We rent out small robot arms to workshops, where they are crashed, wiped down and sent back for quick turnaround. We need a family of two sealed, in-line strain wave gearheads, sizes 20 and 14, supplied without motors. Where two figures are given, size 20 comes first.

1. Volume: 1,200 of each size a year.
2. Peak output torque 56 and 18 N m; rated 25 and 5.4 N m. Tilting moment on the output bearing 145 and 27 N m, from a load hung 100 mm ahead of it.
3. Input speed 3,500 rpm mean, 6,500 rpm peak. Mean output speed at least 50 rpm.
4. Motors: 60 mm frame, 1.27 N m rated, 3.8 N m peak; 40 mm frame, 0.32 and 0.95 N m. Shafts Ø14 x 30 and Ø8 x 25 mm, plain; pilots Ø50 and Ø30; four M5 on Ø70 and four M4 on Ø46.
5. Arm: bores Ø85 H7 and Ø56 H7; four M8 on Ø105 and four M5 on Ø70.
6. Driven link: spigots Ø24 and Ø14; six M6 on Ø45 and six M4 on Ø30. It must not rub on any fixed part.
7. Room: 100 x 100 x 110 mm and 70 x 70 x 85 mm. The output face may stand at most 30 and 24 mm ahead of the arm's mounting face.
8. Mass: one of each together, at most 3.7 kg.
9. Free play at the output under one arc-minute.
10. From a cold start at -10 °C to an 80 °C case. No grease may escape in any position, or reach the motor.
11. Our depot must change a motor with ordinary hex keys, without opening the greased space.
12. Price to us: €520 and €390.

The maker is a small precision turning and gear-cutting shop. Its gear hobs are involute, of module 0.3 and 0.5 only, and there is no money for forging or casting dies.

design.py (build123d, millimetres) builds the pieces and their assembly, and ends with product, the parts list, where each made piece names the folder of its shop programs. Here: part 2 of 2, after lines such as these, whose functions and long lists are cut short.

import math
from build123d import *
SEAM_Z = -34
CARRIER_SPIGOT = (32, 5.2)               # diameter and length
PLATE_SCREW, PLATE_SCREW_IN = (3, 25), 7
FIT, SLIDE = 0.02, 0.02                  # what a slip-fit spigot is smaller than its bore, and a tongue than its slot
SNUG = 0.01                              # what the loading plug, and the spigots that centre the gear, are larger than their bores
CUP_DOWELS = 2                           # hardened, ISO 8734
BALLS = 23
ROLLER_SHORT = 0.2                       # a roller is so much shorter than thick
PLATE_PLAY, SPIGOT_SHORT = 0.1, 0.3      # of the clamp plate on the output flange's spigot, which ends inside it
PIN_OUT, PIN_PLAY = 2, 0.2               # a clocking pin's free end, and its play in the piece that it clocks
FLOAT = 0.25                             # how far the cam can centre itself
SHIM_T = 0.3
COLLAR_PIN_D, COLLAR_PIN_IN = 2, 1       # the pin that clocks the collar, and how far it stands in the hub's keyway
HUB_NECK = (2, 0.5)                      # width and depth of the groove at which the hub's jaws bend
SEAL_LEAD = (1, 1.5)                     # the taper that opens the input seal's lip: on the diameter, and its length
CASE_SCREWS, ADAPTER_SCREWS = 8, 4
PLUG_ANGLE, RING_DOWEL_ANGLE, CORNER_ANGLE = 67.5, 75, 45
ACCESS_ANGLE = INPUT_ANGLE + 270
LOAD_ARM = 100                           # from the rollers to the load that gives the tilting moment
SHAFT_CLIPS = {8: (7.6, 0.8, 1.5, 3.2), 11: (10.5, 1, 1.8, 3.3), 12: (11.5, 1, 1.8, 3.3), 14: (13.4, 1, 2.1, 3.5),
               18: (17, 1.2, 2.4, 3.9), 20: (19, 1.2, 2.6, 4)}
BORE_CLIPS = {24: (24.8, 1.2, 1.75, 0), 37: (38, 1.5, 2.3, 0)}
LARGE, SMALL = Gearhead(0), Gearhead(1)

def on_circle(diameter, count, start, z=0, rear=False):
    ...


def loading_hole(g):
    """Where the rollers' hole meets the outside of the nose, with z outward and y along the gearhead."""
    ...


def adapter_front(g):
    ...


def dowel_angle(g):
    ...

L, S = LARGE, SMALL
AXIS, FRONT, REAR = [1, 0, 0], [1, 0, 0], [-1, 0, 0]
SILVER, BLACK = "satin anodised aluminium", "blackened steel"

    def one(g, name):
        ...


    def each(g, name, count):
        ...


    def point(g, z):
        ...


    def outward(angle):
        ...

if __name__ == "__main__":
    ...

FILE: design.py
    def pieces(g):
        def made(folder, material, finish, **more):
            return {"folder": f"{folder}_{g.size}", "material": material, "finish": finish, **more}

        def cap_screw(screw):
            return {"bought": "ISO4762 M{}x{}".format(*screw), "finish": BLACK}

        def clip(name):
            return {"bought": name, "material": "spring steel", "finish": BLACK, "flexible": True}

        def steel(name):
            return {"bought": name, "material": "bearing steel 100Cr6", "finish": "steel"}

        def lip_seal(sizes, rubber, finish):
            return {"bought": "radial lip seal {}x{}x{} ".format(*sizes) + rubber, "material": f"rubber {rubber}", "finish": finish}

        flexible = steel(f"flexible thin-section ball bearing {g.cam_d}x{g.cup_bore}x{g.cam_t}")
        bearing = steel("sealed ball bearing {}-2RS {}x{}x{}".format(6904 if g is LARGE else 6901, *g.bearing))
        named = {
            "Housing": made("housing", "aluminium 6061-T6", SILVER),
            "Nose": made("nose", "bearing steel 100Cr6", BLACK),
            "Loading plug": made("loading_plug", "bearing steel 100Cr6", BLACK),
            "Output flange": made("output_flange", "bearing steel 100Cr6", BLACK),
            # Ring, hub and collar are cut from stock that is bought hardened and tempered to 30 HRC;
            # the hub's land for the seal is then induction hardened to 55 HRC and ground
            "Circular spline": made("circular_spline", "alloy steel 42CrMo4", BLACK),
            "Flexspline": made("flexspline", "alloy steel 42CrMo4", "steel", flexible=True),
            "Clamp plate": made("clamp_plate", "steel C45", BLACK),
            "Wave generator cam": made("cam", "steel C45", "steel"),
            "Cam washer": made("cam_washer", "spring steel", BLACK),
            "Cross disc": made("cross_disc", "steel C45", BLACK),
            "Input hub": made("input_hub", "alloy steel 42CrMo4", "steel"),
            "Clamp collar": made("clamp_collar", "alloy steel 42CrMo4", BLACK),
            "Motor adapter": made("motor_adapter", "aluminium 6061-T6", SILVER),
            "Plug pin": {"bought": "ISO2338 {}x{}".format(*g.plug_pin)},
            "Collar pin": {"bought": f"grooved pin ISO 8745 {COLLAR_PIN_D}x{g.collar_pin_l}", "material": "free-cutting steel 11SMnPb30", "finish": "steel"},
            "Cup dowel": steel(f"hardened dowel pin ISO 8734 {g.dowel_d}x{g.dowel_l}"),
            "Ring dowel": {"bought": f"ISO2338 {g.dowel_d}x{g.ring_dowel_l}"},
            "Cross roller": steel(f"cylindrical bearing roller {g.roller_d}x{g.roller_d - ROLLER_SHORT}"),
            "Output seal": lip_seal(g.seal, "FKM", "#70402f rubber") if g is LARGE else lip_seal(g.seal, "NBR", "black rubber"),
            "Input seal": lip_seal(g.hub_seal, "FKM", "#70402f rubber"),
            "O-ring": {"bought": f"ORING {g.register_d}x{g.cord}", "material": "rubber NBR"},
            "Nose screw": cap_screw(g.nose_screw),
            "Cup screw": cap_screw(g.cup_screw),
            "Ring screw": cap_screw(g.ring_screw),
            "Adapter screw": cap_screw(g.adapter_screw),
            "Collar screw": cap_screw(g.collar_screw),
            "Access plug": {"bought": f"rubber hole plug {g.access_d}", "material": "rubber NBR", "finish": "black rubber"},
            "Input bearing outer": bearing,
            "Input bearing inner": bearing,
            "Bore circlip": clip(f"bore snap ring circlip SB {g.bearing[1]}x{BORE_CLIPS[g.bearing[1]][1]}"),
            "Shaft circlip": clip(f"circlip DIN 471 {g.bearing[0]}x{SHAFT_CLIPS[g.bearing[0]][1]}"),
            "Cam circlip": clip(f"circlip DIN 471 {g.stub_d}x{SHAFT_CLIPS[g.stub_d][1]}"),
            "Collar circlip": clip(f"circlip DIN 471 {g.clamp_d}x{SHAFT_CLIPS[g.clamp_d][1]}"),
            "Shim": {"bought": f"shim washer DIN 988 {g.bearing[0]}x{g.shim_d}x{SHIM_T}", "material": "spring steel", "finish": "steel"},
            "Flexible bearing inner": flexible,
            "Flexible bearing ball": flexible,
            "Flexible bearing cage": {**flexible, "material": "PA6", "finish": "#d8c48a plastic"},
            "Flexible bearing outer": flexible,
        }
        if g is SMALL:
            named |= {"Bearing carrier": made("bearing_carrier", "aluminium 6061-T6", SILVER), "Motor plate screw": cap_screw(PLATE_SCREW)}
        return {f"{name} {g.size}": piece for name, piece in named.items()}

    def bearing_seat(g):
        return one(g, "Motor adapter" if g is LARGE else "Bearing carrier")

    def flexible_bearing(g):
        return [one(g, f"Flexible bearing {part}") for part in ("inner", "cage", "outer")] + each(g, "Flexible bearing ball", BALLS)

    def bodies(g):
        on_hub = ("Input hub", "Input bearing inner", "Shim", "Shaft circlip", "Cross disc", "Wave generator cam", "Cam washer", "Cam circlip",
                  "Clamp collar", "Collar screw", "Collar pin", "Collar circlip")
        return {f"input {g.size}": [one(g, name) for name in on_hub] + flexible_bearing(g),
                f"output {g.size}": [one(g, name) for name in ("Output flange", "Flexspline", "Clamp plate")]
                + each(g, "Cup screw", g.cup_screws) + each(g, "Cup dowel", CUP_DOWELS)}

    def joins(g):
        # The loading plug's light press keeps the grease in and the raceway in line; its pin carries the load.
        # The collar's pin lies in an open hole and spins with the input; its ridges hold it.
        # The other pins are m6 in H7 holes, a light drive fit, and shut in at both ends
        pairs = [("Plug pin", "Nose", "press"), ("Loading plug", "Nose", "press"), ("Output seal", "Nose", "press"), ("Ring dowel", "Circular spline", "press"),
                 ("Access plug", "Motor adapter", "press"), ("Input bearing inner", "Input hub", "press"), ("Shaft circlip", "Input hub", "snap"),
                 ("Cam circlip", "Input hub", "snap"), ("Flexible bearing inner", "Wave generator cam", "press"), ("Clamp collar", "Input hub", "clamp"),
                 ("Collar pin", "Clamp collar", "press"), ("Collar circlip", "Input hub", "snap")]
        return ([[one(g, a), one(g, b), how] for a, b, how in pairs]
                + [[one(g, name), bearing_seat(g), how] for name, how in (("Input seal", "press"), ("Bore circlip", "snap"))]
                + [[dowel, one(g, "Output flange"), "press"] for dowel in each(g, "Cup dowel", CUP_DOWELS)])

    def order(g):
        def put(copies, way, travel):
            return {"put": [one(g, copies)] if isinstance(copies, str) else copies, "from": way, "travel": travel}

        def group(name, steps):
            return {"group": f"{name} {g.size}", "steps": steps}

        def feed(k):
            """A roller goes in through the loading hole and is pushed round to its place."""
            step = put([each(g, "Cross roller", g.rollers)[k]], outward(PLUG_ANGLE), 20)
            angle = (360 * k / g.rollers + 180) % 360 - 180
            return step | {"turn": {"at": point(g, g.race_z), "axis": AXIS, "angle": -angle}} if k else step

        rings, farthest_first = each(g, "O-ring", 3), sorted(range(g.rollers), key=lambda k: -min(k, g.rollers - k))
        steps = [
            put("Housing", [0, 0, 1], 10),
            group("output bearing", [{"put": [one(g, "Nose")]}, put("Output flange", FRONT, 30), *map(feed, farthest_first),
                                     put("Loading plug", outward(PLUG_ANGLE), 15), put("Plug pin", REAR, 25), put("Output seal", FRONT, 10),
                                     put(rings[:1], REAR, 8)]),
            put([f"@output bearing {g.size}"], FRONT, 20), put(each(g, "Nose screw", CASE_SCREWS), REAR, 30),
            put(each(g, "Cup dowel", CUP_DOWELS), REAR, 25), put("Flexspline", REAR, 30), put("Clamp plate", REAR, 40),
            put(each(g, "Cup screw", g.cup_screws), REAR, 40),
            group("ring gear", [{"put": [one(g, "Circular spline")]}, put("Ring dowel", REAR, 20), put(rings[1:2], FRONT, 8), put(rings[2:], REAR, 8)]),
            put([f"@ring gear {g.size}"], REAR, 20), put(each(g, "Ring screw", CASE_SCREWS), REAR, 25),
            group("wave generator", [{"put": [one(g, "Wave generator cam")]}, put(flexible_bearing(g), FRONT, 12)]),
            group("input side", [{"put": [bearing_seat(g)]}, put("Input seal", FRONT, 15),
                                 put([one(g, "Input bearing outer"), one(g, "Input bearing inner")], REAR, 40), put("Bore circlip", REAR, 30),
                                 put("Input hub", FRONT, 40), put("Shim", REAR, 30), put("Shaft circlip", REAR, 30), put("Cross disc", FRONT, 20),
                                 put([f"@wave generator {g.size}"], FRONT, 20), put("Cam washer", FRONT, 8), put("Cam circlip", FRONT, 8)]),
            put([f"@input side {g.size}"], REAR, 20), put(each(g, "Adapter screw", ADAPTER_SCREWS), REAR, 60),
            group("collar", [{"put": [one(g, "Clamp collar")]}, put("Collar pin", outward(ACCESS_ANGLE), 15), put("Collar screw", outward(ACCESS_ANGLE), 25)]),
            put([f"@collar {g.size}"], REAR, 30), put("Collar circlip", REAR, 20)]
        if g is SMALL:
            steps += [put("Motor adapter", REAR, 25), put(each(g, "Motor plate screw", ADAPTER_SCREWS), REAR, 35)]
        return steps + [put("Access plug", outward(ACCESS_ANGLE), 10)]

    def tolerances(g):
        # Each band lies on the size as drawn, which has its clearance or interference already
        def fit(d, z, size="H7", position=0.025, **more):
            return {"at": [0, d / 2, z], "size": size, "position": position, **more}

        def hole(place, d, depth=1, size="H7", position=0.02):
            return {"at": list((place * Pos(0, 0, -depth)).position), "d": d, "size": size, "position": position}

        def face(x, y, z, place=0.005, **more):
            return {"at": [x, y, z], "place": place, **more}

        def gland(z, inward):
            """An O-ring's rebate in the face at z."""
            rebate_d, rebate_l = g.rebate
            return [face(0, rebate_d / 2 - g.cord / 2, z + inward * rebate_l, 0.02), fit(rebate_d, z + inward * rebate_l / 2, "H10", 0.1)]

        def piece(datums, *features):
            return {"general": "ISO 2768-mK", "datums": datums, "features": list(features)}

        slip, snug, land, seat = g.register_d - FIT, g.register_d + SNUG, g.rebate[0] / 2 + 0.3, g.register_l / 2
        front, (tongue_w, tongue_h), (disc_d, disc_t) = g.face_z - g.cup_z, g.tongue, g.disc
        bearing_z, jaws_z = g.bearing_z - g.adapter_z - g.bearing[2] / 2, g.collar_z - g.bearing_z - HUB_NECK[0] - 0.3
        input_side = [fit(g.register_d, -g.register_l), fit(g.bearing[1], bearing_z, "JS6"), fit(g.hub_seal[1], g.hub_seal_z - g.adapter_z - 2, "H8", 0.05),
                      *gland(0, -1)]
        motor_pilot, outer_face = fit(g.motor_pilot[0], g.motor_z - adapter_front(g) + 2, position=0.04), [g.adapter_d / 2 - 2, 0, 0]
        cup_dowels = on_circle(g.dowel_circle, CUP_DOWELS, dowel_angle(g))
        thin_r, wall_z, run_out = g.taper_d / 2 + 0.5, -g.boss_t - 4, 0.008
        named = {
            "Housing": piece([[g.square / 2 - 1, g.square / 4, 0], [g.register_d / 2, 0, g.band_z / 2]],
                             fit(g.register_d, g.band_z / 2, "H6"), fit(g.pilot_d, g.pilot_l - 1, "h7"),
                             face(0, land, g.seat_z, 0.02), face(0, land, g.band_z, 0.02), *gland(g.seat_z, -1), *gland(g.band_z, 1)),
            # The raceways are ground in one holding with the spigots and faces, and run true to them within 0.008
            "Nose": piece([[0, land, 0], [snug / 2, 0, -seat]], fit(snug, -seat, "js5", run_out), fit(g.seal[1], g.nose_z - g.seat_z - 2, "H8", 0.05),
                          hole(loading_hole(g), g.plug_d, size="H6"), hole(on_circle(g.plug_pin_circle, 1, PLUG_ANGLE, rear=True)[0], g.plug_pin[0])),
            "Loading plug": piece([[(g.plug_d + SNUG) / 2, 0, -1]], fit(g.plug_d + SNUG, -1, "js5", run_out)),
            "Circular spline": piece([[land, 0, 0], [snug / 2, 0, seat]], fit(snug, seat, "js5", run_out), fit(slip, -g.band_l - seat, "h6"),
                                     hole(Location(), 2 * g.ring_tip_r, g.band_l / 2, position=0.01)),
            "Output flange": piece([[g.heel_d / 2 - 1, 0, 0], [(g.boss_bore + SNUG) / 2, 0, -g.boss_t / 2]], fit(g.boss_bore + SNUG, -g.boss_t / 2, "h5", run_out),
                                   fit(g.recess[0][0], front - 2), face(g.seal[0] / 2 - 1.5, 0, front, 0.01), fit(g.seal[0], front - 2, "h9", 0.02, ra=0.4),
                                   *(hole(place, g.dowel_d, -1, position=0.05) for place in cup_dowels)),
            # Wall and diaphragm are gauged to 0.01 either way on their thickness, and the teeth over pins
            "Flexspline": piece([[g.boss_d / 2 - 0.3, 0, 0], [g.boss_bore / 2, 0, -g.boss_t / 2]],
                                fit(g.boss_bore, -g.boss_t / 2, "H6"), fit(g.cup_bore, g.ball_in - g.cup_l, "H6", 0.01, ra=0.4),
                                fit(g.cup_bore + 2 * g.cup_wall, wall_z, "js7", 0.01, ra=0.4),
                                face(thin_r, 0, -g.boss_t, 0.01, ra=0.4), face(thin_r, 0, g.diaphragm[1] - g.boss_t, 0.01, ra=0.4),
                                *(hole(place, g.dowel_d + PIN_PLAY, size="H11", position=0.05) for place in cup_dowels)),
            "Clamp plate": piece([[g.boss_d / 2 - 0.5, 0, 0]], fit(g.boss_bore + PLATE_PLAY, -g.plate_t / 2, "H9", 0.05)),
            "Wave generator cam": piece([[g.cam_d / 3, 0, g.cam_t], [g.stub_d / 2 + FLOAT, 0, g.cam_t / 2]],
                                        *({"at": [x, y, g.cam_t / 2], "size": [-0.013, 0.013], "position": 0.025, "ra": 0.8}
                                          for side in (1, -1) for x, y in ((side * (g.cam_seat / 2 + g.wave), 0), (0, side * (g.cam_seat / 2 - g.wave)))),
                                        *(face(side * tongue_w / 2, disc_d / 2 - 2, tongue_h / 2 - g.cam_collar[1]) for side in (1, -1))),
            "Cross disc": piece([[0, disc_d / 2 - 2, 0], [disc_d / 2, 0, disc_t / 2]],
                                *(face(side * (tongue_w - SLIDE) / 2, disc_d / 2 - 2, disc_t + tongue_h / 2) for side in (1, -1)),
                                *(face(0, side * g.flats / 2, disc_t / 2) for side in (1, -1))),
            "Input hub": piece([[g.hub_seat / 2 + 0.5, 0, 0], [g.hub_seat / 2, 0, -g.bearing[2] / 2]],
                               fit(g.hub_seat, -g.bearing[2] / 2, "js5"), fit(g.motor_shaft[0], jaws_z), fit(g.clamp_d - FIT, jaws_z, "js6"),
                               fit(g.hub_seal[0], SEAL_LEAD[1] + 1, "h9", 0.02, ra=0.4),
                               *(face(0, side * (g.flats - SLIDE) / 2, g.disc_z - g.bearing_z + disc_t / 2) for side in (1, -1))),
            "Clamp collar": piece([[0, g.clamp_d / 2 + 2, g.collar[1] / 2]], fit(g.clamp_d, 0)),
        }
        if g is LARGE:
            named["Motor adapter"] = piece([outer_face, [g.register_d / 2, 0, -g.register_l]], *input_side, motor_pilot)
        else:
            spigot_d, spigot_l = CARRIER_SPIGOT
            named["Bearing carrier"] = piece([outer_face, [g.register_d / 2, 0, -g.register_l]], *input_side,
                                             fit(spigot_d - FIT, SEAM_Z - g.adapter_z - spigot_l / 2, "h6"))
            named["Motor adapter"] = piece([outer_face, [spigot_d / 2, 0, -spigot_l / 2]], fit(spigot_d, -spigot_l / 2), motor_pilot)
        return {f"{name} {g.size}": sizes for name, sizes in named.items()}

    both = (LARGE, SMALL)
    product = {
        "name": "Strain wave servo gearheads for robot joints, sizes 20 and 14",
        "yearly": 1200,
        "pieces": pieces(L) | pieces(S),
        "bodies": {"frame": [one(g, "Housing") for g in both]} | bodies(L) | bodies(S),
        "joins": joins(L) + joins(S),
        "joints": [{"name": f"{end} {g.size}", "type": "hinge", "on": "frame", "moves": f"{end} {g.size}", "at": point(g, z), "axis": AXIS}
                   for g in both for end, z in (("input", g.clip_z + g.bearing[2] / 2), ("output", g.race_z))],
        "couples": [{"follows": f"output {g.size}", "drive": f"input {g.size}", "ratio": -1 / g.ratio,
                     "between": [one(g, "Flexspline"), one(g, "Flexible bearing outer")]} for g in both],
        "bends": [[one(g, "Flexspline"), one(g, "Flexible bearing outer")] for g in both],
        "order": order(L) + order(S),
        # Each nose's loading hole is ground to suit its own plug, so that their pin holes are in line within 0.005; the two stay a pair
        "tolerances": tolerances(L) | tolerances(S),
        "show": [{"move": {"input 20": -L.ratio * large, "input 14": -S.ratio * small}, "seconds": 2} for large, small in ((90, -150), (200, 90), (0, 0))],
        "stands": False,
        "mounted": [one(g, "Housing") for g in both],
        "part_of": "robot arm",
        "spec": {
            "grams": 3000,  # an estimate: 2.2 kg for size 20 and 0.8 kg for size 14
            "rpm": 3500,  # mean at the input; 6500 at peak
            "celsius": [-10, 80],  # from a cold start to the warm case
            "mates": [[one(g, name), f"PCD {circle}"] for g in both
                      for name, circle in (("Housing", g.corner_circle), ("Output flange", g.output_circle), ("Motor adapter", g.motor_circle))],
            "loads": [load for g in both for load in (
                {"joint": f"output {g.size}", "newton_metres": g.peak_torque},
                {"on": one(g, "Output flange"), "newtons": 1000 * g.tilting_moment / LOAD_ARM, "way": [0, 0, -1], "at": point(g, g.race_z + LOAD_ARM)})],
        },
    }
